Subject: Machine for taping and cutting copper foil screens

Hello,

We equip small transformer makers. Their winders still seal copper foil screens between two adhesive tapes by hand and trim them with a knife. We want an automatic foil-taping machine that picks foils from a stack, places them on tape, covers them and cuts the parts out. We would take 12 a year and aim to pay about €30,000 each.

The foils are 124 x 14 mm and 0.1 mm thick. Both tapes are polyester, 35 mm wide and 0.06 mm thick, on 3 inch cores, in rolls up to 170 mm across. The finished part is 130 x 18 mm with 5 mm corner radii. No copper may show at its edge, and the cut must be clean.

We need at least 500 parts an hour. One person minds the machine and should not have to refill foils more often than every 5 minutes. The cutting tool must come out as a unit and allow several resharpenings.

Floor space is 2.8 x 1.1 m with the doors shut, and the height limit is 1.45 m. The whole machine may weigh 450 kg at most. Two people must be able to roll it into place. It must go up in goods lifts that take loads up to 1.7 m long.

The workshops have a 220 V single-phase supply fused at 10 A, and air at 0.5 MPa. Fingers must be kept out of the cutting tool and any drive belt. We want an emergency stop at the foil loading place and another at the cutting station.

Please send us a proposal.

Regards,
Purchasing, winding-room equipment

# The design

## What the part allows

The finished part leaves 2 mm of tape beside the foil and 3 mm at each end. These margins govern the loader and the feed. 500 parts an hour allows 7.2 s for each part.

The cut runs round 287 mm of edge through 0.12 mm of tape. At an assumed shear strength of 100 MPa, a flat punch needs 287 × 0.12 × 100 = 3.4 kN. The punch face therefore rises 0.7 mm from its middle to each end. Along the sides only about 45 mm of edge is then cut at once: 45 × 0.12 × 100 = 0.5 kN. At the two ends it is about 72 mm, or 0.9 kN. The stripper springs add 0.2 kN with a new tool. With the head 4 mm lower, after regrinding, they add 0.33 kN, so the press works against 1.2 kN at most.

## Layout along the strip

The base tape comes in first. From the foil's place on, the strip runs almost straight at about 849 mm height, past cover tape, puller and press. Cut parts drop down a chute into a bin, and the waste goes down to a winder.

| Question | Chosen | Alternative, and why it loses |
|---|---|---|
| Foil loader | Gantry slide with lift and quarter-turn head | An arm swinging 90° across the 310 mm from stack to strip has its pivot 155 mm back. Half a degree of error moves the foil's far end (155 + 62) × 0.0087 = 1.9 mm. The gantry head moves it (47 + 62) × 0.0087 = 0.95 mm. |
| Strip pitch | Clamp on a servo screw | Feed rollers alone: 1% slip over the seven 145 mm pitches from loading to cutting is 10 mm. |
| Press drive | Crank | A 63 mm air cylinder gives 1.56 kN, which is enough, but its depth and speed vary with line pressure. The crank stops at one depth. |
| Waste | Wound below table height | Above the press, a 90 mm spool and 124 mm of dancer travel on top of 1,283 mm make 1,497 mm, over the limit. |
| Frame | Two frames, four M8 bolts | One frame would be 2.4 m long and would not fit the lift. |

Apart from the joint's own bolts and sleeves, no machine part crosses it. Cables and hoses do, and must be disconnected for transport.

## Picking, turning and laying the foil

Two 6 mm suction cups reach down into the stack. Bellows and sprung stems give 6 mm together. A 4 mm stack needs 4.5 mm of overtravel, so one pocket holds 40 foils and needs no stack lift. One pocket lasts 40 × 6.15 s = 4.1 minutes, which is too short. The magazine therefore has two pockets, and an air cylinder shifts it 100 mm between them.

The price aim decides the drives. Moves between two fixed positions use air, tape feeds use plain gearmotors, and only the transfer and the puller have servos.

| Motion | Needs | Has |
|---|---|---|
| Transfer | About 5 N to move 4 kg through 263 mm in 1 s | 0.32 N m on a 10 mm lead: about 180 N, 500 mm/s |
| Lift | About 10 N for 1 kg | 25 mm cylinder, rod side: 206 N |
| Turn | A bar and a 1.6 g foil | 0.9 N m between stop screws |
| Puller | Strip tension, to be measured | 1.4 kN, limited to 150 N in its drive |
| Crank | At most 1.2 kN × 7 mm = 8 N m before friction: the cut takes the last 1.1 mm of the stroke, where the lever is under 7 mm | Clutch 30 N m; motor 2.58 × 4.6 = 11.9 N m, plus the flywheel |

The head hangs about 0.2 m out from its rail: 4 kg × 9.81 × 0.2 = 8 N m on one miniature size 15 carriage. This must be checked against the chosen carriage's moment rating. A pair of 698 bearings fixes the transfer screw, and a pair of 7002 angular contact bearings fixes the puller's.

## Feeding without losing pitch

The 48 mm feed rollers turn at 15 rpm, so one pitch takes 145 / (π × 48 × 0.25) = 3.85 s. The gearmotors peel the tape and stop short. Their freewheel couplings overrun while the puller draws the rest, so the puller alone sets the pitch. A sensor before the die sees each foil and corrects the feed.

The winder's coupling slips at 0.5 N m. On the bare 40 mm barrel that is 25 N. The web beside the cut-out is 2 × 8.5 × 0.12 = 2.0 mm², so it sees 12 MPa.

## Cutting thin tape cleanly

Tape this thin needs a close die: 0.015 mm clearance a side. Plain guide bushes would use up that clearance, so the die set runs on preloaded ball guides. The die land is ground to the finished punch after hardening.

The punch stands 84 mm in front of two 45 mm columns. Bending is 1,200 × 84 = 101 N m over two sections of 8,950 mm³, or 6 MPa.

A screw lowers the head by 4 mm to follow regrinding and raises it by 30 mm for tool changes. The die shoe's screws are reached through 15 mm holes in the holder, so the set comes out whole once the hood is off and the shank is freed from the ram.

Between the die holder and the columns 11.5 mm would stay open, enough for a finger. A plate on the back of the die shoe leaves 1.5 mm, and comes out with the set.

## Materials and processes for twelve machines

| Pieces | Material | Process and what it asks |
|---|---|---|
| Frames | Mild steel S235 tube, 40 x 40 x 2.5 | Sawn, welded, coated; 5 mm wall where rails are tapped |
| Panels, doors | Steel DC01, 1.2 mm | Laser-cut; doors folded |
| Tables | Aluminium 6061-T6, 15 mm | Routed, drilled |
| Brackets, cheeks, slides | Aluminium 6061-T6 | Milled from plate |
| Press base, head, flywheel | Cast iron | Sand cast with draft, then machined |
| Belt covers | Aluminium A356 | Sand cast with draft |
| Die, punch | Tool steel O1 | Milled, hardened, ground |
| Crankshaft; bushes | 42CrMo4; phosphor bronze | Turned |
| Roller covers | Silicone | Cut from tube, bonded |
| Tool hood | Clear PET | Laser-cut, bent hot |

At this volume no piece justifies a moulding or stamping tool. Sand patterns are affordable and save milling the press from solid. Cylinders, rotary actuators, rails, ball screws, motors, clutch, brake and controls are bought, except a small board that switches clutch and brake.

## Wiring, hoses and stopping

The electrical panel stands in the loader frame. The head's hoses and its one lead run through a cable chain, whose end bracket bolts under the mast's arm; it is drawn unhitched at mid-travel. The other lines rise through holes in the tables or run through the frames. Either stop button drops the drives' contactor, dumps the air, opens the clutch and lets the spring brake close.

## Assembly and service

1. Weld, coat and bolt the frames; fit castors, feet and the electrical panel.
2. Fit the tables, then the press, built complete with its die set.
3. Fit puller, outlet rollers, track and tape heads.
4. Fit magazine, gantry and head.
5. Fit winder, dancer and unloader, a swinging crossbar at the outlet end.
6. Hang the doors.

The belt cover's 175 mm opening would leave the flywheel's face within reach, 6 mm behind it. A 2 mm steel disc on four M3 screws closes it, and has to come off before the crank is turned by hand.

## Check against the brief

| Target | Verdict |
|---|---|
| 500 parts/h | Met while running, by calculation: 3.85 s draw, 1.0 s return, 1.3 s lift and press moves = 6.15 s, or 585/h. That leaves 8.7 min an hour for refills, spool changes and emptying the bin, to be tested |
| Refill interval of 5 min | Met: 80 foils last 8.2 min |
| Part 130 x 18 mm, 5 mm corners | Met: the die's opening is 130 x 18 mm with 5 mm corners |
| No copper at the edge; clean cut | To be tested |
| Tapes, cores and 170 mm rolls | Met: 76 mm hubs, 250 mm flanges |
| 2.8 x 1.1 x 1.45 m | Met: 2.51 x 0.96 x 1.28 m |
| 450 kg | Met by estimate: 350 kg |
| Rolled by two people | To be tested; nine castors rated 100 kg each |
| Loads up to 1.7 m | Met: the longer is 1.50 m |
| 220 V, 10 A; air at 0.5 MPa | Current not shown: the press motor takes up to 2.7 A and the gearmotors 0.9 A; the mains currents of the servo drives and the 24 V supply must be added, power factor included. The press motor's starting current is to be tested. Air drives are sized at 0.5 MPa |
| Tool out as a unit, resharpened | Met: 4 mm of head adjustment and a 3 mm die land |
| Fingers kept out | Not met with the head raised, nor from below. At running height the hood leaves 5 mm above the strip and 6 mm to the columns, to be tested. The belt is enclosed but for an 8 mm slot between cover and back pane round the motor end; its distance from the belt must be checked against ISO 13857 |
| Two emergency stops | Met: one within 0.5 m of the magazine, one at the front of the press table, 0.4 m from the die's middle. The second stands 54 mm in from the table's edge; behind the strip it would be 468 mm in |
| €30,000 | Not costed; air drives, sawn tube and sand castings serve it, but bought parts, machining and assembly must be priced before we can offer it |

Trade-offs I accept:
- Both cups grip one half of the foil. The other end overhangs by about 80 mm and droops about 5 mm, so laying it flat is to be tested. If the foil creases or lands askew, the cups must be spread along its length.
- The waste spool fills in about half an hour.
- The slow tape feed takes most of the cycle.
- One low idler stands beside the web's path and does no work.

Not acceptable as drawn:
- The gantry, strip clamps, tape rollers, dancer, waste winder and the unloader's crossbar have no fence. A clear one with interlocked doors, parted at the frame joint, must enclose them, within the floor space and with both stop buttons outside it; each refill then stops the machine and uses up part of the 8.7 min an hour.
- Raising the head for a tool change opens the hood's gap, so the machine must be isolated first. As that can be forgotten, a safety switch must trip the safety relay whenever the head stands above running height. Its cam, which has to hold it tripped over 30 mm of lift, is still to be worked out.
- Fingers can reach the die from below through the 30 mm drop slot. The press frame's doors need interlocks; emptying the bin then stops the machine too.
- Air valves share the electrical cabinet. They and the air filter need a closed compartment, apart from the 220 V parts.

The model that follows doesn't have these four changes yet. All four concern your operators' safety, so we won't release the machine for building until they are drawn in.

design.py (build123d, millimetres) builds the pieces and their assembly, and ends with product, the parts list, where each made piece names the folder of its shop programs. Its other words: bodies: what moves as one, the first standing still; joins: how the copies of a body hold; joints: a tree, each at 0 in the pose drawn; stops: copies that meet at the end of a range; loops: pins that close a linkage; couples: gears, screws, belts and cables; followers: pushed along until they touch; springs: their two ends; cables: drawn only; order: each copy with the way it comes from, and how far; show: about six seconds of the product at work; yearly: how many are made in a year; spec: the ratings, loads, sizes and flows of such a product; drives: what moves each axis; tools: tool points with their payload. Part 1 of 7:

FILE: design.py
"""Copper-foil taping machine: gantry loader, two tape heads, puller, bench press, winder and unloader.

The strip runs along -y at x = 0. The operator stands at -x.
"""
import math
from collections import defaultdict

from build123d import *


RIGHT, LEFT, FAR, NEAR, UP, DOWN = (Vector(v) for v in ((1, 0, 0), (-1, 0, 0), (0, 1, 0), (0, -1, 0), (0, 0, 1), (0, 0, -1)))
STANDING = (Align.CENTER, Align.CENTER, Align.MIN)
HANGING = (Align.CENTER, Align.CENTER, Align.MAX)

# ---------------------------------------------------------------- standard sizes
PITCH = {3: 0.5, 4: 0.7, 5: 0.8, 6: 1, 8: 1.25, 10: 1.5, 12: 1.75, 16: 2}  # ISO 261 coarse
RING_PRESS = 0.01  # N7: a housing is this much under its bearing
RING_PROUD = 0.5  # a ball screw's fixed bearings stand out of their housing, so that the cover clamps their outer rings
CLEARANCE = {3: 3.4, 4: 4.5, 5: 5.5, 6: 6.6, 8: 9, 10: 11}  # ISO 273 medium
COUNTERBORE = {3: 6.5, 4: 7.5, 5: 9.5, 6: 11, 8: 14, 10: 17.5}
SCREW_HEAD = {3: (5.5, 2.5), 4: (7, 3), 5: (8.5, 4), 6: (10, 5), 8: (13, 6), 10: (16, 8)}  # ISO 4762: head, key
SCREW_NORMS = {"Screw": "ISO4762", "Button screw": "ISO7380", "Set screw": "ISO4026", "Bolt": "ISO4017"}
NUTS = {5: (8, 4.7), 6: (10, 5.2), 8: (13, 6.8), 16: (24, 14.8)}  # ISO 4032: flats, height
BEARINGS = {"688": (8, 10.6, 16, 5), "698": (8, 11.5, 19, 6), "6001": (12, 17.1, 28, 8), "6002": (15, 20.4, 32, 9),
            "7002": (15, 20.4, 32, 9), "6005": (25, 32, 47, 12)}  # bore, inner ring, outside, width
CIRCLIPS = {8: (7.6, 0.8), 12: (11.5, 1), 15: (14.3, 1), 21: (20, 1.2), 25: (23.9, 1.2)}  # DIN 471: groove, thickness
# Profile rails: rail width, height, hole pitch, screw, seat of its head; block top, width, length, holes along and across
RAILS = {9: (9, 6.5, 20, 3, 3, 10, 20, 29, 10, 15),
         "15 mini": (15, 10, 40, 3, 5.5, 16, 32, 42, 20, 25), 15: (15, 15, 60, 4, 9.7, 28, 34, 61, 26, 26)}
LEAD_IN = 0.5
DOWEL, DOWEL_TIGHT, DOWEL_SLIP = 5, 4.98, 5.01  # a dowel and its two reamed holes


class Room:
    """The room that a piece takes in the product. The piece is built about the room's middle."""

    def __init__(self, x, y, z):
        self.x, self.y, self.z = x, y, z
        (self.x0, self.x1), (self.y0, self.y1), (self.z0, self.z1) = x, y, z
        self.size = self.dx, self.dy, self.dz = [b - a for a, b in (x, y, z)]
        self.xm, self.ym, self.zm = [(a + b) / 2 for a, b in (x, y, z)]
        self.place = Pos(self.xm, self.ym, self.zm)
        # Sketch planes that read in the product's (x, y), (x, z) and (y, z)
        self.plan = Plane(self.at(0, 0, self.z0), RIGHT, UP)
        self.side = Plane(self.at(0, self.y1, 0), RIGHT, NEAR)
        self.front = Plane(self.at(self.x0, 0, 0), FAR, RIGHT)

    def at(self, x, y, z):
        return Vector(x - self.xm, y - self.ym, z - self.zm)


def about(middle, half):
    return middle - half, middle + half


def grid(first, second):
    return [(a, b) for a in first for b in second]


def circle_of(centre, radius, angles):
    return [(centre[0] + radius * math.cos(math.radians(a)), centre[1] + radius * math.sin(math.radians(a))) for a in angles]


def along(point, way, x_way=None):
    """The place of a round piece whose z axis points that way."""
    side = FAR if abs(way.X) > 0.9 else RIGHT
    return Plane(point, x_way or side - way * side.dot(way), way).location


STOCK = defaultdict(list)  # places of the standard parts, by name


def stock(name, place):
    """Lists one more copy of a standard part and gives its name."""
    STOCK[name].append(place)
    return f"{name}-{len(STOCK[name])}"


class Screws:
    """Like screws that point one way. Their thread starts at face, grip below the heads; places repeat the pattern."""

    def __init__(self, size, length, way, face, grip, spots, kind="Screw", places=(Pos(),)):
        self.size, self.length, self.grip, self.spots = size, length, grip, spots
        k = [abs(v) for v in way].index(1)
        self.seats = [place * along(Vector(*spot[:k], face, *spot[k:]) - way * grip, -way) for place in places for spot in spots]
        self.names = [stock(f"{kind} M{size}x{length}", seat) for seat in self.seats]


def set_screws(size, length, way, tip, spots, places=(Pos(),)):
    """Set screws whose tips bear at that coordinate."""
    return Screws(size, length, way, tip, length, spots, "Set screw", places)


class Bearing:
    def __init__(self, code, place):
        self.names = self.inner, self.outer = [stock(f"Bearing {code} {ring}", place) for ring in ("inner", "outer")]


class Idler:
    """A roller on two bearings and a circlip, on a stud that points one way from its base."""

    def __init__(self, base, collar, length, code, way=LEFT):
        self.base, self.collar, self.length, self.code, self.way = base, collar, length, code, way
        self.stud = along(base, way)
        self.place = self.stud * Pos(0, 0, collar[1])
        self.bearings = [Bearing(code, self.place * Pos(0, 0, z)) for z in (0, length - BEARINGS[code][3])]
        self.clip = stock(f"Circlip {BEARINGS[code][0]}", self.place * Pos(0, 0, length))


def rail_holes(size, middle, length):
    pitch = RAILS[size][2]
    count = int((length - 10) // pitch) + 1
    return [middle + (k - (count - 1) / 2) * pitch for k in range(count)]


# ---------------------------------------------------------------- frames
TUBE, TUBE_WALL, TUBE_CORNER = 40, 2.5, 4
HEAVY_TUBE = 5, 7  # wall and corner of the rails that are tapped M5
HALF_TUBE = TUBE / 2
SHEET = 1.2
REAR, FRAME_LENGTH = 286, 900
FRAME_Z = FRAME_LOW, FRAME_TOP = 118, 730
TABLE_Z = TABLE_LOW, TABLE_TOP = 745, 760
LOADER_FRAME = Room((REAR - 765, REAR), (0, FRAME_LENGTH), FRAME_Z)
PRESS_FRAME = Room((REAR - 670, REAR), (-FRAME_LENGTH, 0), FRAME_Z)
WING = Room((112, REAR), (-1480, PRESS_FRAME.y0), FRAME_Z)
FRAMES = LOADER_FRAME, PRESS_FRAME
RAIL_ZS = LOW_RAIL_Z, TOP_RAIL_Z = FRAME_LOW + HALF_TUBE, FRAME_TOP - HALF_TUBE
OPENING_Z = FRAME_LOW + TUBE, FRAME_TOP - TUBE
MID_Z = LOADER_FRAME.zm
WING_POST_Y = -1280
LOADER_BEAM_Y, PRESS_BEAM_Y = 480, -500  # middle cross rails


def tube_lines(span):
    return span[0] + HALF_TUBE, span[1] - HALF_TUBE


def opening(span):
    return span[0] + TUBE, span[1] - TUBE


POSTS = [spot for frame in FRAMES for spot in grid(tube_lines(frame.x), tube_lines(frame.y))]
WING_RAIL = Room((WING.x0, WING.x0 + TUBE), (WING_POST_Y + HALF_TUBE, WING.y1), about(TOP_RAIL_Z, HALF_TUBE))
WING_MID_RAIL = Room(WING_RAIL.x, WING_RAIL.y, about(MID_Z, HALF_TUBE))
WING_SILL = Room(WING_RAIL.x, (WING.y0 + TUBE, WING.y1), about(LOW_RAIL_Z, HALF_TUBE))
WING_REAR = Pos(WING.dx - TUBE, 0, 0)
WING_TIES = grid([WING_POST_Y], (LOW_RAIL_Z, MID_Z, TOP_RAIL_Z)) + [(WING.y1 - HALF_TUBE, MID_Z)]
TUBE_PLUGS = [along((x, WING.y0 + HALF_TUBE, LOW_RAIL_Z), way) for x, way in zip(WING.x, (LEFT, RIGHT))]
TUBE_PLUGS += [Pos(x, WING_POST_Y, FRAME_TOP) for x in tube_lines(WING.x)]
LOADER_CROSS_RAILS = grid([LOADER_FRAME.y1 - HALF_TUBE], RAIL_ZS) + [(LOADER_BEAM_Y, TOP_RAIL_Z)]
PRESS_CROSS_RAILS = grid([PRESS_FRAME.y0 + HALF_TUBE], RAIL_ZS) + [(PRESS_BEAM_Y, TOP_RAIL_Z)]
LOADER_JOINT_RAIL = Room(opening(LOADER_FRAME.x), (0, TUBE), WING_SILL.z)
PRESS_JOINT_RAIL = Room(opening(PRESS_FRAME.x), (-TUBE, 0), WING_SILL.z)
JOINT_WASHER = 21, 8.4, 4  # DIN 7349
JOINT_FACE = TUBE + JOINT_WASHER[2]
JOINT_BOLTS = Screws(8, 100, FAR, JOINT_FACE, 2 * JOINT_FACE, grid((-280, 100), RAIL_ZS))
CRUSH_SLEEVE = 12, 8.4, 2 * TUBE - 0.5  # the washers clamp the tubes before they meet it
JOINT_NUTS = [stock("Nut M8", along((x, JOINT_FACE, z), FAR)) for x, z in JOINT_BOLTS.spots]
END_PANEL = Room(opening(PRESS_FRAME.x), (-880, -880 + SHEET), OPENING_Z)
END_PANEL_HOLE, END_PANEL_HOLE_D = (205, 198), 40
PARTITION = Room(opening(LOADER_FRAME.x), (HALF_TUBE, HALF_TUBE + SHEET), OPENING_Z)
PARTITION_WINDOW = (-398, 205), (218, 525)
INLET_PANEL = Room(PARTITION.x, (880, 880 + SHEET), OPENING_Z)
INLETS = (150, 600), (150, 230)  # mains and air
FLOOR_Z = FRAME_LOW + 6, FRAME_LOW + 6 + SHEET
LOADER_FLOOR, PRESS_FLOOR = [Room(opening(frame.x), opening(frame.y), FLOOR_Z) for frame in FRAMES]

PAD_HEIGHT = TABLE_LOW - FRAME_TOP
WIDE_PAD, WIDE_PAD_X, INNER_PAD_X = 52, -142, 174
PADS = POSTS + grid([INNER_PAD_X], (tube_lines(PRESS_FRAME.y)[0], PRESS_BEAM_Y))
WIDE_PADS = grid([WIDE_PAD_X], (LOADER_BEAM_Y, tube_lines(PRESS_FRAME.y)[0], PRESS_BEAM_Y))
LOADER_TABLE, PRESS_TABLE = [Room(frame.x, frame.y, TABLE_Z) for frame in FRAMES]
LOADER_TABLE_SCREWS = Screws(8, 16, DOWN, TABLE_LOW, 6, [spot for spot in PADS + WIDE_PADS if spot[1] > 0])
PRESS_TABLE_SCREWS = Screws(8, 16, DOWN, TABLE_LOW, 6, [spot for spot in PADS + WIDE_PADS if spot[1] < 0])
CABLE_HOLE_D = 50
POST_HOLE, GANTRY_HOLE, HEAD_HOLE = (-250, 760), (110, 720), (110, 230)  # cable ways in the loader table
PRESS_HOLE, OUTLET_HOLE = (100, -420), (6, -815)  # cable ways in the press table
BUSHED_HOLES = POST_HOLE, GANTRY_HOLE, HEAD_HOLE, PRESS_HOLE, OUTLET_HOLE

CASTOR_PLATE = 100, 160, 15
CASTOR_Z = FRAME_LOW - CASTOR_PLATE[2]
CASTOR_FROM_FOOT = 27, 95
CASTOR_WHEEL, CASTOR_HEIGHT, CASTOR_TRAIL, CASTOR_HOLES = 75, 95, 22, (54, 44)
FOOT_BASE, FOOT_HEX_TOP, FOOT_STUD = 62, 29, 150
SPARE_FOOT = INNER_PAD_X, -HALF_TUBE
# Each foot, with the signs of the way from it to its castor
CORNERS = [((x, y), (1 if x < frame.xm else -1, 1 if y < frame.ym else -1)) for frame in FRAMES
           for x, y in grid(tube_lines(frame.x), tube_lines(frame.y))][:-1] + [(SPARE_FOOT, (-1, -1))]
WING_FOOT, WING_CASTOR = (WING.xm, -1420), (WING.xm, -1325)
WING_CASTOR_PLATE = Room(about(WING.xm, CASTOR_PLATE[0] / 2), (WING.y0, WING_POST_Y + HALF_TUBE), (CASTOR_Z, FRAME_LOW))
CASTOR_PLATE_PLACES = [along((*foot, WING_CASTOR_PLATE.zm), UP * sx * sy, RIGHT * sx) for foot, (sx, sy) in CORNERS]
CASTOR_PLACES = [along((x + sx * CASTOR_FROM_FOOT[0], y + sy * CASTOR_FROM_FOOT[1], CASTOR_Z), UP, RIGHT * sx) for (x, y), (sx, sy) in CORNERS]
CASTOR_PLACES.append(Pos(*WING_CASTOR, CASTOR_Z))
CASTOR_SCREWS = Screws(6, 12, UP, 0, 2.5, grid(about(0, CASTOR_HOLES[0] / 2), about(0, CASTOR_HOLES[1] / 2)), places=CASTOR_PLACES)
FEET = [foot for foot, _ in CORNERS] + [WING_FOOT]
FOOT_NUTS = [stock("Nut M16", along((*foot, CASTOR_Z), DOWN)) for foot in FEET]

# Doors are built about their pivot: x across the leaf, z into the cabinet
DOOR_WIDTH, DOOR_DEPTH, DOOR_GAP, DOOR_PIVOT, DOOR_SWING = 405, 18, 3, 10, 118
DOOR_HEIGHT = OPENING_Z[1] - OPENING_Z[0] - 2 * DOOR_GAP
PIVOT_SETBACK, PIVOT_FROM_POST = 10, 14
PIVOT_Y = FRAME_LENGTH / 2 - TUBE - PIVOT_FROM_POST
LATCH_FROM_PIVOT, LATCH_CUTOUT = 350, (24, 88)
DOOR_SIDES = [(frame, frame.x0, RIGHT) for frame in FRAMES] + [(frame, frame.x1, LEFT) for frame in FRAMES]
DOORS = [Plane((x + inward.X * PIVOT_SETBACK, frame.ym - across.Y * PIVOT_Y, MID_Z), across, inward) for frame, x, inward in DOOR_SIDES for across in (FAR, NEAR)]
DOOR_RAIL_PLACES = [along((x + inward.X * HALF_TUBE, frame.ym, z), way, inward) for frame, x, inward in DOOR_SIDES for z, way in zip(RAIL_ZS, (UP, DOWN))]
PIVOTS = [along((door.origin.X, door.origin.Y, z), way) for door in DOORS for z, way in zip(OPENING_Z, (UP, DOWN))]
RIVET_NUT = 7, 5, 12  # outside, thread, length
LATCHES = [door.origin + door.x_dir * LATCH_FROM_PIVOT for door in DOORS]
MULLION = 3, 40
MULLION_SETBACK = PIVOT_SETBACK + DOOR_DEPTH / 2 + MULLION[0] / 2

# ---------------------------------------------------------------- magazine
STRIP_Z, TAPE_WIDTH, STRIP_PITCH = 849, 35, 145  # two tapes of 0.06
FOIL, BLANK = (124, 14), (18, 130)  # widths
HEAD_Y, MAGAZINE_X, MAGAZINE_STROKE = 400, -310, 100
LOADER_BASE = Room((-434, -175), (235, 710), (TABLE_TOP, 775))
LOADER_BASE_SCREWS = Screws(6, 35, DOWN, TABLE_LOW, 23.5, grid((-375, -244), (250, 572)))
NUT_BARS = [Room((-391, -228), about(y, 15), (FRAME_TOP, TABLE_LOW)) for _, y in LOADER_BASE_SCREWS.spots[:2]]
BED = Room((-413, -206), (255, 560), (LOADER_BASE.z1, 787))
BED_SCREWS = Screws(6, 16, DOWN, BED.z0, 5.5, grid(about(MAGAZINE_X, 40), (290, 530)))
TRAY_PLAY, GIB_LIP = 0.2, 5
TRAY = Room((-382, -228), (365, 545), (BED.z1, 797))
FRONT_GIB = Room((BED.x0, TRAY.x0 + GIB_LIP), (275, 550), (BED.z1, 803))
REAR_GIB = Room((TRAY.x1 - GIB_LIP, -217), FRONT_GIB.y, FRONT_GIB.z)
GIB_GROOVE_X, GIB_GROOVE_Z = (-401, -390), 792
GIB_WINDOW_Y, GIB_WINDOW = 292, 16  # the sensor in the groove sees the shifted tray through it
GIB_SCREWS = Screws(4, 20, DOWN, BED.z1, 11.5, grid((-407, -222.5), (290, 412, 535)))
END_STOP = Room((-360, -259), (BED.y0, TRAY.y0 - MAGAZINE_STROKE), FRONT_GIB.z)
END_STOP_SCREWS = Screws(4, 20, DOWN, BED.z1, 11.5, grid(about(END_STOP.xm, 35), [END_STOP.ym]))
MAGAZINE = Room(about(MAGAZINE_X, 63.5), TRAY.y, (TRAY.z1, 861))
POCKET_YS, POCKET_FLOOR, STACK_HEIGHT = (HEAD_Y, HEAD_Y + MAGAZINE_STROKE), 845.5, 4  # forty foils, all within the give of the cups
POCKET = FOIL[0] + 0.4, FOIL[1] + 0.4, 5.5
FINGER_WELL, FINGER_WELL_FLOOR, POCKET_LEAD_IN = (26, 54, 9), POCKET_FLOOR - 6, 2
POCKET_MOUTH = POCKET[0] + 1, POCKET[1] + 2 * POCKET_LEAD_IN, POCKET[2] + POCKET_LEAD_IN
PIN_HOLE_D = 2.2
PIN_HOLES = (-334, 854), (-300, 851), (-300, 832), (-300, 820), (-264, 857)
MAGAZINE_SCREWS = Screws(5, 12, UP, TRAY.z1, 4, grid(about(MAGAZINE_X, 45), [TRAY.ym]))
TRAY_SLEEVE = 7.5, 5.2, MAGAZINE_SCREWS.grip  # takes the screws' force off the acetal
SHIFT_Z = 815  # axis of the round cylinder
SHIFT_BRACKET = Room(about(MAGAZINE_X, 25), (575, 587), (LOADER_BASE.z1, 840))
SHIFT_BRACKET_SCREWS = Screws(6, 20, UP, LOADER_BASE.z1, 8.5, grid(about(MAGAZINE_X, 16), [SHIFT_BRACKET.ym]))
SHIFT_PLACE = along((MAGAZINE_X, SHIFT_BRACKET.y1, SHIFT_Z), NEAR)
SHIFT_ROD_OUT, SHIFT_NOSE = 34, 26  # nose M26 x 1.5, rod M10 x 1.25

# ---------------------------------------------------------------- transfer module
MODULE_Z, MODULE_WIDTH, CARRIAGE_X = 1055, 60, -318
TRANSFER_RANGE, TRANSFER_LEAD = (-10, 390), 10
MODULE = Room((LOADER_BASE.x0, 136), (593, 652), about(MODULE_Z, MODULE_WIDTH / 2))
MODULE_WALL, MODULE_FLOOR_Y, MODULE_AXIS_Y = 4, 644, 611
MODULE_SPINE_Y = (MODULE_FLOOR_Y + MODULE.y1) / 2
POST_FOOT = Room((LOADER_BASE.x0, -341), (598, 698), (LOADER_BASE.z1, BED.z1))
POST = Room(POST_FOOT.x, (MODULE.y1, MODULE.y1 + 20), (POST_FOOT.z1, MODULE.z1))
REAR_POST = Room((40, 105), POST.y, (TABLE_TOP, MODULE.z1))
RIB = Room((POST.x0, POST.x0 + 12), (602, POST.y0), (POST.z0, 962))
RIB_KNEE_Z, RIB_TIP = 861, 20
RIB_PLACES = Pos(), Pos(POST.dx - RIB.dx, 0, 0)
POST_FOOT_SCREWS = Screws(6, 16, DOWN, POST_FOOT.z0, 5.5, grid(about(POST.xm, 18), (612, 686)))
POST_SCREWS = Screws(6, 20, UP, POST.z0, 5.5, grid(about(POST.xm, 28), [POST.ym]) + grid(about(POST.xm, POST.xm - RIB.xm), [615]))
RIB_SCREWS = Screws(5, 25, NEAR, POST.y0, 14.5, grid([RIB.xm], (830, 930)), places=RIB_PLACES)
REAR_POST_SCREWS = Screws(8, 20, UP, TABLE_TOP, 6, grid(about(REAR_POST.xm, 20), [POST.ym]))
MODULE_SCREWS = Screws(5, 20, NEAR, MODULE.y1, 12.5, grid((*about(POST.xm, 25), *about(REAR_POST.xm, 18)), about(MODULE_Z, 20)))
MODULE_RAIL_X, MODULE_RAIL_LENGTH, MODULE_BLOCK_X = -115, 460, CARRIAGE_X + 12
MODULE_RAIL_SCREWS = Screws(3, 12, FAR, MODULE_FLOOR_Y, RAILS["15 mini"][4], grid(rail_holes("15 mini", MODULE_RAIL_X, MODULE_RAIL_LENGTH), [MODULE_Z]))
THRUST_BLOCK = Room((-400, -380), (MODULE.y0, MODULE_FLOOR_Y), about(MODULE_Z, 25))
TAIL_BLOCK = Room((MODULE.x1 - 20, MODULE.x1), THRUST_BLOCK.y, THRUST_BLOCK.z)
END_BLOCK_SCREWS = Screws(4, 12, NEAR, MODULE_FLOOR_Y, 3.5, grid((THRUST_BLOCK.xm, TAIL_BLOCK.xm), about(MODULE_Z, 18)))
THRUST_FACE_X = THRUST_BLOCK.x0 - RING_PROUD
THRUST_PLATE = Room((THRUST_FACE_X - 5, THRUST_FACE_X), about(MODULE_AXIS_Y, 14), about(MODULE_Z, 22))
THRUST_PLATE_SCREWS = Screws(3, 10, RIGHT, THRUST_BLOCK.x0, THRUST_PLATE.dx + RING_PROUD, grid([MODULE_AXIS_Y], about(MODULE_Z, 16)))


def on_module_axis(x, way=RIGHT):
    return along((x, MODULE_AXIS_Y, MODULE_Z), way, UP)


MODULE_SHOULDER_X = THRUST_FACE_X + 2 * BEARINGS["698"][3]
MODULE_BEARINGS = [Bearing("698", on_module_axis(THRUST_FACE_X + x)) for x in (BEARINGS["698"][3], 0)] + [Bearing("688", on_module_axis(TAIL_BLOCK.x0))]
NUT_BLOCK = Room(about(CARRIAGE_X, 35), (590, MODULE_FLOOR_Y - RAILS["15 mini"][5]), THRUST_BLOCK.z)
NUT_BLOCK_SCREWS = Screws(3, 30, FAR, NUT_BLOCK.y1, 26.5, grid(about(MODULE_BLOCK_X, 10), about(MODULE_Z, 12.5)))
MODULE_NUT = 12, 22, 29, 40, 8, 26  # screw, body and its length, flange, its thickness and flats
MODULE_NUT_SCREWS = Screws(4, 16, RIGHT, NUT_BLOCK.x0, MODULE_NUT[4], grid([MODULE_AXIS_Y], about(MODULE_Z, 16)))
BUFFER = 9
COVER_STRIP = Room(MODULE.x, (MODULE.y0 - 1.5, MODULE.y0), about(MODULE_Z, 15))
COVER_STRIP_SCREWS = Screws(3, 6, FAR, MODULE.y0, COVER_STRIP.dy, grid((THRUST_BLOCK.xm, TAIL_BLOCK.xm), about(MODULE_Z, 10)), "Button screw")
MOTOR_TUBE = Room((-571, -444), (587, 587 + MODULE_WIDTH), MODULE.z)
MOTOR_TUBE_WALL, SPIGOT, SPIGOT_SQUARE = 2, 10, 55.8
SERVO_MOUNT = Room((MOTOR_TUBE.x1 - SPIGOT, MODULE.x0), (MOTOR_TUBE.y0, MODULE.y1 + 2), MODULE.z)
SERVO_MOUNT_SCREWS = Screws(4, 12, RIGHT, MODULE.x0, 4, grid([MODULE_SPINE_Y], about(MODULE_Z, 12)))
TRANSFER_COUPLING_X = SERVO_MOUNT.x0 + 13
KEY_SLOT = (SERVO_MOUNT.x1 - 5, SERVO_MOUNT.x1), about(MODULE_AXIS_Y - 6.5, 4)  # a key reaches the coupling's clamp screw through it
SMALL_SERVO = 40, 100, 30, 46, 8, 25, 4  # square, length, pilot, bolt circle, shaft and its length, screw
SMALL_SERVO_SCREWS = Screws(4, 12, RIGHT, SERVO_MOUNT.x0, 5, circle_of((MODULE_AXIS_Y, MODULE_Z), SMALL_SERVO[3] / 2, (45, 225)))
TUBE_END = Room((MOTOR_TUBE.x0 - 5, MOTOR_TUBE.x0 + SPIGOT), MOTOR_TUBE.y, MODULE.z)
MOTOR_LID = Room(MOTOR_TUBE.x, (MOTOR_TUBE.y0 - COVER_STRIP.dy, MOTOR_TUBE.y0), COVER_STRIP.z)
MOTOR_LID_SCREWS = Screws(3, 8, FAR, MOTOR_TUBE.ym - SPIGOT_SQUARE / 2, 3.6, grid((MOTOR_TUBE.x0 + 5, MOTOR_TUBE.x1 - 5), about(MODULE_Z, 10)), "Button screw")
VENT_CAP = Room((TUBE_END.x0 - 12, TUBE_END.x0), about(MOTOR_TUBE.ym, 20), about(MODULE_Z, 20))
VENT_CAP_SCREWS = Screws(3, 12, RIGHT, TUBE_END.x0, 6, circle_of((VENT_CAP.ym, MODULE_Z), 19, (45, 225)))
SERVO_LEAD_X = -535
LEDGE = Room((POST.x1, REAR_POST.x0), about(MODULE_SPINE_Y, 7.5), (MODULE.z0 - 8, MODULE.z0))
LEDGE_SCREWS = Screws(4, 12, UP, MODULE.z0, 3.5, grid(about(LEDGE.xm, 160), [MODULE_SPINE_Y]))
TRAY_BAR = Room((-430, MODULE.x1), about(MODULE_SPINE_Y, 10), (MODULE.z1, MODULE.z1 + 10))
CHAIN_TRAY = Room(MODULE.x, about(MODULE_SPINE_Y, 22), (TRAY_BAR.z1, 1103))
CHAIN_TRAY_WALL = 2
CHAIN_TRAY_SCREWS = Screws(3, 20, DOWN, MODULE.z1, TRAY_BAR.dz + CHAIN_TRAY_WALL, grid((-425, 112), [MODULE_SPINE_Y]))
CHAIN = Room((-420, 100), about(MODULE_SPINE_Y, 19), (CHAIN_TRAY.z0 + CHAIN_TRAY_WALL, 1215))
CHAIN_HEIGHT, CHAIN_PITCH, CHAIN_END_X, CHAIN_INLET_X = 20, 22, -94, -392
CHAIN_SCREWS = Screws(3, 12, DOWN, TRAY_BAR.z1, 5, grid([-414], about(MODULE_SPINE_Y, 5)))
SLIDER = Room(NUT_BLOCK.x, (580, NUT_BLOCK.y0), about(MODULE_Z, 43))
SLIDER_SCREWS = Screws(4, 12, FAR, SLIDER.y1, 4, grid(about(CARRIAGE_X, 28), about(MODULE_Z, 20.5)))
FLAG = Room((CARRIAGE_X - 35, CARRIAGE_X + 17), (SLIDER.y0 + 0.5, 606), (SLIDER.z1, SLIDER.z1 + 1.5))
FLAG_SCREWS = Screws(3, 8, DOWN, SLIDER.z1, FLAG.dz, grid((FLAG.x0 + 7, FLAG.x1 - 7), [SLIDER.ym]))
SLOT_SENSORS = [Pos(x, 604, MODULE.z1) for x in (CARRIAGE_X - 30, CARRIAGE_X + 400)]  # home and limit
SLOT_SENSOR_SCREWS = Screws(3, 8, DOWN, 0, 4, grid((-9, 9), [0]), places=SLOT_SENSORS)

# ---------------------------------------------------------------- pick-and-place head
CARRIAGE = Room((-370, -264), (SLIDER.y0 - 10, SLIDER.y0), (1000, 1113))
CARRIAGE_ZS = about(MODULE_Z, 36)
CARRIAGE_SCREWS = Screws(5, 12, FAR, SLIDER.y0, 4.5, grid(about(CARRIAGE_X, 16), CARRIAGE_ZS))
MAST_SHEET, MAST_EYE = 4, (-291.5, 586)
MAST = Room((-307, -276), (552, CHAIN.y1), (CARRIAGE.z1, CHAIN.z1 + MAST_SHEET + 0.2))
TOW_HOLE_YS, TOW_FROM_END = about(CHAIN.ym, 9), 8  # the chain's end bracket goes under the mast's arm
MAST_SCREWS = Screws(4, 12, DOWN, CARRIAGE.z1, MAST_SHEET, grid(about(MAST.xm, 8), [CARRIAGE.ym]))
SHELF = Room((-348, -276), (372, CARRIAGE.y0), (1060, 1070))
WEB = Room((SHELF.x1, CARRIAGE.x1), (365, CARRIAGE.y0), (990, SHELF.z1))
ARM_SCREWS = Screws(5, 16, NEAR, CARRIAGE.y0, 4.5, grid((-335, -298), [SHELF.zm]) + grid([WEB.xm], (1012, 1055)))
GUSSET = Room((-326, WEB.x0), (SHELF.y0, SHELF.y0 + 10), (998, SHELF.z0))
GUSSET_LEG = 13
GUSSET_SIDE_SCREW = Screws(4, 12, LEFT, WEB.x0, 5, [(GUSSET.ym, 1025)])
GUSSET_TOP_SCREW = Screws(4, 12, DOWN, SHELF.z0, 5, [(-315, GUSSET.ym)])
EJECTORS = [Room(about(x, 5), (400, 445), (SHELF.z1, 1106)) for x in about(CARRIAGE_X, 25)]
EJECTOR_SCREWS = Screws(3, 12, UP, SHELF.z1, 6.5, [(ejector.xm, y) for ejector in EJECTORS for y in about(ejector.ym, 16)])
RAIL_GUARD = Room((-278, -255), (WEB.y0 - 3, WEB.y0), (1000, 1014))
RAIL_GUARD_SCREW = Screws(5, 12, FAR, WEB.y0, RAIL_GUARD.dy, [(WEB.xm, RAIL_GUARD.zm)])
LIFT_RANGE, LIFT_RAIL_Y, LIFT_RAIL_Z, LIFT_RAIL_LENGTH, LIFT_BLOCK_Z = (-5, 45), 390, 1029, 80, 1009
LIFT_RAIL_SCREWS = Screws(3, 8, LEFT, WEB.x1, RAILS[9][4], grid([LIFT_RAIL_Y], rail_holes(9, LIFT_RAIL_Z, LIFT_RAIL_LENGTH)))
LIFT_PLATE = Room((WEB.x1 + RAILS[9][5], -244), (LIFT_RAIL_Y - 13, 452), (952, 1038))
LIFT_TOE_Z = 972
LIFT_PLATE_SCREWS = Screws(3, 8, LEFT, LIFT_PLATE.x0, 5, grid(about(LIFT_RAIL_Y, 7.5), about(LIFT_BLOCK_Z, 5)))
LIFT_CYLINDER = Room(about(LIFT_PLATE.xm, 15), (413, 467), (1024, 1096))
LIFT_CYLINDER_SCREWS = Screws(4, 35, LEFT, WEB.x1, 25, grid(about(LIFT_CYLINDER.ym, 20), [1060]))
FLOW_ELBOW = 9, 18  # a flow control's hose socket: off the port's face, and its length
FLOW_CONTROLS = [(LIFT_CYLINDER.x1, LIFT_CYLINDER.ym + y, z) for y, z in ((-17, 1088), (17, 1042))]
TURN_X, TURN_RANGE = -263, (0, 90)  # between the two stop screws
TURN_BRACKET = Room((TURN_X - 25, -237), about(HEAD_Y, 38), (933, 969))
TURN_BRACKET_FOOT = 9
TURN_BRACKET_SCREWS = Screws(4, 10, LEFT, LIFT_PLATE.x1, 2.8, grid(about(HEAD_Y, 14), [961]))
SMALL_ROTARY = 50, 92, 36, 46, 10  # size 10: body width, length and height, table and its height
TURN_PLACE = along((TURN_X, HEAD_Y, TURN_BRACKET.z0), DOWN, LEFT)
ACTUATOR_BACK = HEAD_Y + SMALL_ROTARY[1] / 2
TURN_PORTS = [along((x, ACTUATOR_BACK, 924), FAR, UP) for x in (-256, -245)]  # M5, each with a flow control that meters the air out
TURN_SCREWS = Screws(5, 12, DOWN, TURN_BRACKET.z0, 3.5, grid([TURN_X], about(HEAD_Y, 30)))
TURN_STOPS = Screws(8, 25, FAR, HEAD_Y - SMALL_ROTARY[1] / 2, 9, grid(about(TURN_X, 11), [916]), "Set screw")
SUCTION_BAR = Room((-360, -238), about(HEAD_Y, 15), (875, 887))
SUCTION_BAR_STEP = -310, 882
SUCTION_BAR_SCREWS = Screws(5, 12, UP, SUCTION_BAR.z1, 5.5, grid(about(TURN_X, 16), [HEAD_Y]))
CUP_XS, CUP_LIP_Z, CUP_TOP_Z = (-352, -328), 850, 891
CUP_NUTS = [stock("Nut M5", Pos(x, HEAD_Y, SUCTION_BAR_STEP[1])) for x in CUP_XS]

# ---------------------------------------------------------------- tape heads
ROLLER_X, ROLLER_D, CORE_D, ROLLER_LENGTH, AXLE_D = -39, 48, 38, 90, 12
ROLLER_MID_X = ROLLER_X + ROLLER_LENGTH / 2
CHEEK_X, CHEEK_HALF = (74, 86), 30
CHEEK_GAP = CHEEK_X[0] - ROLLER_X - ROLLER_LENGTH
NIP_STROKE, SPARE_STROKE = 20, 1
YOKE = Room((-55, 67), about(0, 12.5), (-12, 36))  # about the pressure roller's axle
YOKE_LEG, FLOATING_JOINT = 10, 20
SHORT_SPACER = ROLLER_X - YOKE.x0 - YOKE_LEG
NIP_CYLINDER = 40, 45, 28  # square, length, holes
NIP_CYLINDER_FACE = YOKE.z1 + FLOATING_JOINT + NIP_STROKE + 5
GEARMOTOR_SQUARE, GEARHEAD, GEARMOTOR_LENGTH, GEARMOTOR_CIRCLE, GEARMOTOR_OFFSET = 80, 50, 130, 94, 15
FEED_SHAFT_END_X, FEED_COUPLING_X = 126, 111
SMALL_KEY, KEY_FROM_END = (4, 4, 10, 2.5), 7  # DIN 6885: width, height, length, depth
REEL_Z, REEL_D, REEL_FLANGE, REEL_GAP, REEL_CORE, REEL_SPIGOT = 1122, 250, 5, 38, 76, 40  # a 3 inch core
REEL_SHOULDER, REEL_NOSE, REEL_SETBACK, TAPE_ROLL_D = 11, 17, 90, 170
REEL_PIN_RADIUS, REEL_PIN_DEPTH = 30, 16  # a pin takes the loose flange round
REEL_LEAD_IN = 3, 5  # on the radius, and its length
DRAG_WASHER, DRAG_FLAT = (REEL_SPIGOT, 22.4, 5), (9.5, 10)  # the stud's flat: from the axis, and its length
DRAG_SPRING = 28, 2, 60, 5  # outside, wire, free length, coils: 17 N, for a drag of 0.07 N m
COUPLING_GUARD = 60, 128, 70, 1.5  # length, near leg, far leg, sheet


class RubberRoller:
    """A rubber-covered roller that runs on a through axle, between two spacers."""

    def __init__(self, y, z, spacer):
        self.y, self.z = y, z
        self.place = along((ROLLER_X, y, z), RIGHT)
        self.bearings = [Bearing("6001", self.place * Pos(0, 0, k)) for k in (0, ROLLER_LENGTH - BEARINGS["6001"][3])]
        self.spacers = [stock(f"Spacer 12x{spacer}", self.place * Pos(0, 0, k)) for k in (-spacer, ROLLER_LENGTH)]


class TapeHead:
    """A driven roller, a pressure roller on one side of it (UP or DOWN), a gearmotor and a reel."""

    def __init__(self, y, feed_z, side, motor_x, top):
        self.y, self.feed_z, self.side = y, feed_z, side
        self.nip_z, self.motor_z = feed_z + side.Z * ROLLER_D, feed_z + GEARMOTOR_OFFSET
        self.cheek = Room(CHEEK_X, about(y, CHEEK_HALF), (TABLE_TOP, top))
        self.sides = Pos(), Pos(2 * ROLLER_MID_X, 2 * y, 0) * Rot(0, 0, 180)
        self.cheek_screws = Screws(6, 20, UP, TABLE_TOP, 8.5, grid([self.cheek.xm], about(y, 20)), places=self.sides)
        self.dowels = [side * Pos(self.cheek.xm, y, TABLE_TOP - 8) for side in self.sides]  # keep the rollers square to the strip
        self.feed = along((ROLLER_X, y, feed_z), RIGHT)
        self.key = along((FEED_SHAFT_END_X - KEY_FROM_END, y, feed_z), RIGHT)
        self.bearings = [Bearing("6001", place * along((CHEEK_X[0], y, feed_z), RIGHT)) for place in self.sides]
        self.roller = RubberRoller(y, self.nip_z, SHORT_SPACER)
        self.nip = along((0, y, self.nip_z), side)
        self.axle_screw = set_screws(4, 6, FAR, -AXLE_D / 2, [(YOKE.x0 + YOKE_LEG / 2, 0)], [self.nip])
        self.cylinder = self.nip * along((ROLLER_MID_X, 0, NIP_CYLINDER_FACE), DOWN)
        self.cylinder_screws = Screws(5, 55, UP, 0, NIP_CYLINDER[1], [(k, k) for k in about(0, NIP_CYLINDER[2] / 2)], places=[self.cylinder])
        self.motor = along((motor_x, y, self.motor_z), LEFT, DOWN)
        self.motor_plate = Room((motor_x - 10, motor_x), about(y, 42), (TABLE_TOP, self.motor_z + 42))
        self.motor_plate_screws = Screws(5, 20, UP, TABLE_TOP, 9.5, grid([self.motor_plate.xm], about(y, 28)))
        self.motor_screws = Screws(5, 60, UP, 0, GEARHEAD, circle_of((0, 0), GEARMOTOR_CIRCLE / 2, range(45, 360, 90)), places=[self.motor])
        self.guard = Pos(motor_x, y, self.motor_plate.z1)
        self.guard_screws = Screws(4, 10, DOWN, 0, COUPLING_GUARD[3], grid([-5], (-22, 22)), "Button screw", [self.guard])
        self.arm = Room((CHEEK_X[1], CHEEK_X[1] + 10), (y - 25, y + REEL_SETBACK + 25), (890, REEL_Z + 25))
        self.arm_screws = Screws(6, 20, LEFT, CHEEK_X[1], self.arm.dx, [(y - 16, 902), (y + 16, 934)])
        self.reel = Idler((CHEEK_X[1], y + REEL_SETBACK, REEL_Z), (22, CHEEK_X[1] - REEL_SHOULDER - REEL_GAP / 2), REEL_SHOULDER + REEL_GAP + REEL_NOSE, "6001")
        self.reel_screw = Screws(6, 16, LEFT, CHEEK_X[1], 3.5, [self.reel.base[1:]])
        self.flanges = [self.reel.place * Pos(0, 0, z) for z in (REEL_SHOULDER - REEL_FLANGE, REEL_SHOULDER + REEL_GAP)]
        self.flange_screws = Screws(4, 12, UP, REEL_SHOULDER, REEL_FLANGE, circle_of((0, 0), REEL_PIN_RADIUS, (0, 120, 240)), places=[self.reel.place])


TAPE_HEADS = FEEDER, LAMINATOR = TapeHead(810, 834, UP, 173, 987), TapeHead(130, 874, DOWN, 163, 945)
BRIDGE_TOP = FEEDER.nip_z + NIP_CYLINDER_FACE
BRIDGE = Room((2 * ROLLER_MID_X - CHEEK_X[0], CHEEK_X[0]), about(FEEDER.y, 25), (BRIDGE_TOP - 12, BRIDGE_TOP))
BRIDGE_SCREWS = Screws(5, 16, LEFT, CHEEK_X[0], 6.5, grid(about(FEEDER.y, 15), [BRIDGE.zm]), places=FEEDER.sides)
DRAG_SPRING_FITTED = FEEDER.reel.collar[1] - DRAG_WASHER[2]
REEL_PINS = [head.flanges[1] * Pos(REEL_PIN_RADIUS, 0, -REEL_PIN_DEPTH) for head in TAPE_HEADS]
FOLLOWER_Z = LAMINATOR.feed_z + ROLLER_D - 0.3  # squeezes the rubber
FOLLOWER = RubberRoller(LAMINATOR.y, FOLLOWER_Z, CHEEK_GAP)
FOLLOWER_SCREWS = set_screws(4, 6, DOWN, FOLLOWER_Z + AXLE_D / 2, [(LAMINATOR.cheek.xm, LAMINATOR.y)], LAMINATOR.sides)
LONG_AXLE = 2 * (CHEEK_X[1] - ROLLER_MID_X - 1)
TRACK, TRACK_CHANNEL = Room((-30, 30), (165, 770), (STRIP_Z - 10, STRIP_Z + 2)), TAPE_WIDTH + 0.4
TRACK_LEGS = [Room((-45, 25), (y, y + 15), (TABLE_TOP, TRACK.z0)) for y in (60, 215, 700)]
TRACK_LEG_SCREWS = Screws(6, 20, UP, TABLE_TOP, 8.5, [(x, leg.ym) for leg in TRACK_LEGS for x in (-32, 12)])
TRACK_SCREWS = Screws(5, 12, DOWN, TRACK.z0, 4.5, [(x, leg.ym) for leg in TRACK_LEGS[1:] for x in (-10, 10)])

# ---------------------------------------------------------------- puller and clamps
PULLER_X, PULLER_Z, PULLER_STROKE, PULLER_LEAD = -82, 805, 200, 5
PULLER_BED = Room((-118, 30), (-532, -130), (TABLE_TOP, 772))
PULLER_BED_SCREWS = Screws(6, 16, DOWN, TABLE_TOP, 5.5, grid((-38, 21), (-465, -160)))
TAIL_SUPPORT = Room(about(PULLER_X, 30), (-530, -510), (PULLER_BED.z1, 830))
FIXED_SUPPORT = Room(TAIL_SUPPORT.x, (-225, -203), TAIL_SUPPORT.z)
SUPPORT_SCREWS = Screws(6, 16, UP, PULLER_BED.z1, 5.5, [(x, y) for y in (FIXED_SUPPORT.ym, TAIL_SUPPORT.ym) for x in about(PULLER_X, 21)])
THRUST_FACE_Y = FIXED_SUPPORT.y1 + RING_PROUD
SUPPORT_COVER = Room(TAIL_SUPPORT.x, (THRUST_FACE_Y, THRUST_FACE_Y + 5), about(PULLER_Z, 22))
SUPPORT_COVER_SCREWS = Screws(4, 12, NEAR, FIXED_SUPPORT.y1, SUPPORT_COVER.dy + RING_PROUD, grid(about(PULLER_X, 23), [PULLER_Z]))


def on_puller_axis(y, way=NEAR):
    return along((PULLER_X, y, PULLER_Z), way)


PULLER_SHOULDER_Y = THRUST_FACE_Y - 2 * BEARINGS["7002"][3]
PULLER_BEARINGS = [Bearing("7002", on_puller_axis(THRUST_FACE_Y - y)) for y in (BEARINGS["7002"][3], 0)] + [Bearing("6002", on_puller_axis(TAIL_SUPPORT.y1))]
PULLER_CLIP = stock("Circlip 15", on_puller_axis(TAIL_SUPPORT.y1 - BEARINGS["6002"][3]))
SERVO_PLATE = Room(about(PULLER_X, 33), (PULLER_BED.y1, PULLER_BED.y1 + 12), (TABLE_TOP, PULLER_Z + 33))
SERVO_PLATE_SCREWS = Screws(5, 25, NEAR, PULLER_BED.y1, SERVO_PLATE.dy, grid(about(PULLER_X, 15), [PULLER_BED.zm]))
LARGE_SERVO = 60, 105, 50, 70, 14, 30, 5
LARGE_SERVO_SCREWS = Screws(5, 16, NEAR, SERVO_PLATE.y1, 5, circle_of((PULLER_X, PULLER_Z), LARGE_SERVO[3] / 2, range(45, 360, 90)))
PULLER_RAIL_Y, PULLER_RAIL_LENGTH = -366, 280
PULLER_RAIL_SCREWS = Screws(4, 20, DOWN, PULLER_BED.z1, RAILS[15][4], grid([0], rail_holes(15, PULLER_RAIL_Y, PULLER_RAIL_LENGTH)))
PULLER_SLIDE = Room((-115, 25), (-288, -244), (780, 829))
PULLER_SEAT = -45, PULLER_BED.z1 + RAILS[15][5]
PULLER_SLIDE_SCREWS = Screws(4, 25, DOWN, PULLER_SEAT[1], 20.5, grid((-13, 13), about(PULLER_SLIDE.ym, 13)))
PULLER_NUT = 20, 36, 41, 58, 10, 44
PULLER_NUT_SCREWS = Screws(6, 20, NEAR, PULLER_SLIDE.y1, PULLER_NUT[4], grid(about(PULLER_X, 23.5), [PULLER_Z]))
LONG_BUFFER = PULLER_SLIDE.y0 - PULLER_STROKE - TAIL_SUPPORT.y1
GUARD_SHEET = 1.5
PULLER_GUARD = Room((PULLER_BED.x0 - GUARD_SHEET, -48), (PULLER_BED.y0, PULLER_BED.y1 - 1), (TABLE_TOP + 0.5, 833.5))
PULLER_GUARD_EDGE, PULLER_GUARD_SKIRT = -66, 776  # beside the moving clamp; lower edge behind the coupling
PULLER_GUARD_SCREWS = Screws(4, 10, RIGHT, PULLER_BED.x0, GUARD_SHEET, grid((-490, -330, -170), [PULLER_BED.zm]), "Button screw")
CLAMP_STROKE = 30
CLAMP = Room((-62, 25), (-10, 10), (803, 915))
CLAMP_THROAT = -44, STRIP_Z, 903
CLAMP_PLACES = [Pos(0, y - CLAMP.y1, 0) for y in (TRACK_LEGS[0].y0, PULLER_SLIDE.y0)]
CLAMP_SCREWS = Screws(6, 25, FAR, CLAMP.y1, 13.5, grid((-32, 0), [815]), places=CLAMP_PLACES)
JAW_PAD = Room((-18, 18), (-9, 9), (STRIP_Z, STRIP_Z + 2))
JAW = Room((CLAMP_THROAT[0] + 0.2, 20), CLAMP.y, (JAW_PAD.z1, JAW_PAD.z1 + 15))
CLAMP_CYLINDER = Room((-18, 18), CLAMP.y, (CLAMP.z1, CLAMP.z1 + 52))
CLAMP_CYLINDER_SCREWS = Screws(4, 60, DOWN, CLAMP.z1, CLAMP_CYLINDER.dz, grid((-13, 13), [0]), places=CLAMP_PLACES)

# ---------------------------------------------------------------- press
PRESS_Y, CRANK_X, CRANK_Z = -660, 7, 1088
THROW, ROD_LENGTH = 16, 75
WRIST_Z = CRANK_Z - THROW - ROD_LENGTH
PRESS_BASE = Room((-122, 197), about(PRESS_Y, 110), (TABLE_TOP, 817))
BASE_NOSE, BASE_STEPS = 62, ((144, 817, 110), (166, 806, 104), (197, 782, 98))  # each step: its rear x, top and half width
PRESS_BASE_SCREWS = Screws(10, 30, UP, TABLE_TOP, 4, grid((-45, 128), about(PRESS_Y, 80)))
BOLSTER = Room((-115, 139), about(PRESS_Y, 104), (PRESS_BASE.z1, 822))
DROP_SLOT = 30, 142, 12  # width, length, corner
TOOLING_HOLES = [grid(xs, about(PRESS_Y, 25)) for xs in ((-60, 60), (-35, 115))]  # hold the casting for its foot and its bed
COLUMN_X, COLUMN_D, COLUMN_YS, COLUMN_Z = 84, 45, about(PRESS_Y, 70), (780, 1202)
COLUMN_FOOT_SCREWS = Screws(10, 30, UP, COLUMN_Z[0], 9, grid([COLUMN_X], COLUMN_YS))
TOP_SENSOR_Z = 1152
TOP_SUPPORT = Room(about(COLUMN_X, 23), about(PRESS_Y, 93), (COLUMN_Z[1], 1221))
TOP_SUPPORT_SCREWS = Screws(10, 30, DOWN, TOP_SUPPORT.z0, 8.5, COLUMN_FOOT_SCREWS.spots)
PRESS_HEAD = Room((-60, 114), about(PRESS_Y, 102), (935, 1162))
HEAD_HALF, BOSS_HALF, BOSS_D, HEAD_CHIN_Z = 45, 48, 84, 1020
SLEEVE_X, SLEEVE_TOP = 54, 1065
CRANK_ROOM = Room((PRESS_HEAD.x0, 72), about(PRESS_Y, 25), (1000, 1153))
HEAD_OUTLINE = [(-6, PRESS_HEAD.z0), (PRESS_HEAD.x1, PRESS_HEAD.z0), (PRESS_HEAD.x1, PRESS_HEAD.z1), (PRESS_HEAD.x0, PRESS_HEAD.z1),
                (PRESS_HEAD.x0, HEAD_CHIN_Z), *grid((-10, -6), [CRANK_ROOM.z0 + 12])]
HEIGHT_RANGE = -4, 30  # down as punch and die are reground, up to change the die set
HEIGHT_SCREW_TIP, HEIGHT_THREAD_DEPTH = 1140, 55
SCREW_RING = 42, 10
HANDWHEEL_Z, HANDWHEEL_D, HANDWHEEL_PIN_Z = (1236, 1252, 1264, 1283), 100, 1244  # hub, cone, rim, top
RING_SCREW = set_screws(6, 12, FAR, PRESS_Y - 8, [(COLUMN_X, TOP_SUPPORT.z1 + SCREW_RING[1] / 2)])
LIMIT_SCREW_Y, LIMIT_SCREW_LENGTH = PRESS_Y + 33, 60
COLUMN_CLAMPS = [(COLUMN_X + COLUMN_D / 2 + 16, y, 950) for y in COLUMN_YS]
RAM = Room(about(CRANK_X, 12.97), about(PRESS_Y, 21.97), (892, WRIST_Z + 14))
RAM_WAY = Room(about(CRANK_X, 13), about(PRESS_Y, 22), (PRESS_HEAD.z0, CRANK_ROOM.z0))
RAM_GIB = Room((RAM_WAY.x0 - 6, RAM_WAY.x0), about(PRESS_Y, 43), (PRESS_HEAD.z0, 998))
RAM_GIB_SCREWS = Screws(5, 16, RIGHT, RAM_GIB.x1, RAM_GIB.dx, grid(about(PRESS_Y, 34), (957, 988)), "Button screw")
GREASE_NIPPLE = 2, PRESS_Y - HEAD_HALF, 945
CRANK_COVER = Room((PRESS_HEAD.x0 - 2, PRESS_HEAD.x0), RAM_GIB.y, (HEAD_CHIN_Z - 3, PRESS_HEAD.z1 - 2))
CRANK_COVER_LIP = RAM_GIB.xm, RAM_GIB.z1 + 5  # the cover is folded in under the chin, as far as the gib
CRANK_COVER_SCREWS = Screws(4, 10, RIGHT, PRESS_HEAD.x0, CRANK_COVER.dx, grid(about(PRESS_Y, 35), (1035, 1147)), "Button screw")
JOURNAL, BUSH_D, CAP_SPIGOT, CAP_D, CAP_FLANGE, SHAFT_END_D = 30, 38, 50, 80, 10, 25
ECCENTRIC_D, ROD_BUSH_D, BIG_END_D, SMALL_END_D, ROD_WIDTH, WRIST_PIN = 72, 78, 94, 25, 20, 12
CAP_FACE = BOSS_HALF + CAP_FLANGE

END_PLAY = 0.15  # of the eccentric and of the clutch's and brake's hubs, against the ends of the main bushes
GREASE_FROM_AXIS, GREASE_FROM_MIDDLE, GREASE_WAY = 11, 36, 4.5
GREASE_SIDE = Vector(-math.sqrt((CAP_SPIGOT / 2) ** 2 - GREASE_FROM_AXIS ** 2), GREASE_FROM_AXIS, 0).normalized()
ROD_NIPPLE_SEAT, GREASE_GROOVE = BIG_END_D / 2 - 1, (3, 1)  # the big end's flat; width and depth on the eccentric
CLUTCH_D, BRAKE_D, CLUTCH_FIELD, CLUTCH_FACE, BRAKE_END = 100, 90, 22, 104, 88
ARMATURE, AIR_GAP, DIAPHRAGM, ARMATURE_SPACER, ARMATURE_CIRCLE = 7, 0.3, 0.7, 1, 70
FLYWHEEL_BACK, FLYWHEEL_WIDTH, FLYWHEEL_HUB, FLYWHEEL_RECESS = 113, 36, 92, (190, 6)
BELT_PITCH_D, PULLEY_PITCH_D, BELT = 230, 50, (10, 6, 2.5, 40)  # section Z: width, height, pitch line, angle
FLYWHEEL_GROOVE_ANGLE, PULLEY_GROOVE_ANGLE, GROOVE_DEPTH = 38, 34, 9.5  # ISO 4183, section Z
BELT_PLANE = FLYWHEEL_BACK + FLYWHEEL_WIDTH / 2
BORE_CLIP, BORE_CLIP_GROOVE = (1.75, 4.4, 6.4, 7.3), (49.5, 1.85)  # DIN 472, 47: thickness, width, lugs, gap; its groove
FLYWHEEL_SPACER = 31, SHAFT_END_D + 0.1, 2  # between the inner rings, as the circlip is between the outer ones
OUTBOARD_BEARING_Z = BEARINGS["6005"][3] + FLYWHEEL_SPACER[2]
FLYWHEEL_SEAT = OUTBOARD_BEARING_Z + BEARINGS["6005"][3]
CRANK_NOSE = FLYWHEEL_BACK + FLYWHEEL_SEAT
BARRING_SLOT = 9, 6
KEYWAY_DEPTH, MOTOR_KEYWAY = 3.3, (14, 5, 2.3)  # DIN 6885; the motor's: shaft, width, depth
KEY, KEY_SEATS = (8, 7, 20, 4), ((0, JOURNAL), (72, SHAFT_END_D), (-72, SHAFT_END_D))  # DIN 6885: width, height, length, depth
CRANK_ENDS = DRIVE_END, BRAKE_SIDE = [along((CRANK_X, PRESS_Y, CRANK_Z), way, DOWN) for way in (NEAR, FAR)]
MAIN_NIPPLES = [(*tuple((end * Pos(0, GREASE_FROM_AXIS, GREASE_FROM_MIDDLE)).position)[:2], PRESS_HEAD.z1) for end in CRANK_ENDS]
CAP_SCREWS = Screws(6, 40, DOWN, BOSS_HALF, 25, circle_of((0, 0), 32, (60, 180, 300)), places=CRANK_ENDS)
FLYWHEEL_PLACE = DRIVE_END * Pos(0, 0, FLYWHEEL_BACK)
FLYWHEEL_BEARINGS = [Bearing("6005", FLYWHEEL_PLACE * Pos(0, 0, z)) for z in (OUTBOARD_BEARING_Z, 0)]
ARMATURE_SCREWS = Screws(6, 16, UP, 0, DIAPHRAGM + ARMATURE_SPACER, circle_of((0, 0), ARMATURE_CIRCLE / 2, (0, 120, 240)), places=[FLYWHEEL_PLACE])
BRAKE_CLIP = stock("Circlip 25", BRAKE_SIDE * Pos(0, 0, BRAKE_END))

MOTOR_X, MOTOR_Z, MOTOR_SHOULDER = 259, 1041, 116
MOTOR_D, MOTOR_HEIGHT, MOTOR_FEET, MOTOR_FOOT = 146, 71, (112, 90, 45), 9  # IEC frame 71, form B3
MOTOR_PLACE = along((MOTOR_X, PRESS_Y - MOTOR_SHOULDER, MOTOR_Z), NEAR)
CENTRES = math.hypot(MOTOR_X - CRANK_X, MOTOR_Z - CRANK_Z)
BELT_LINE = Vector(MOTOR_X - CRANK_X, 0, MOTOR_Z - CRANK_Z).normalized()
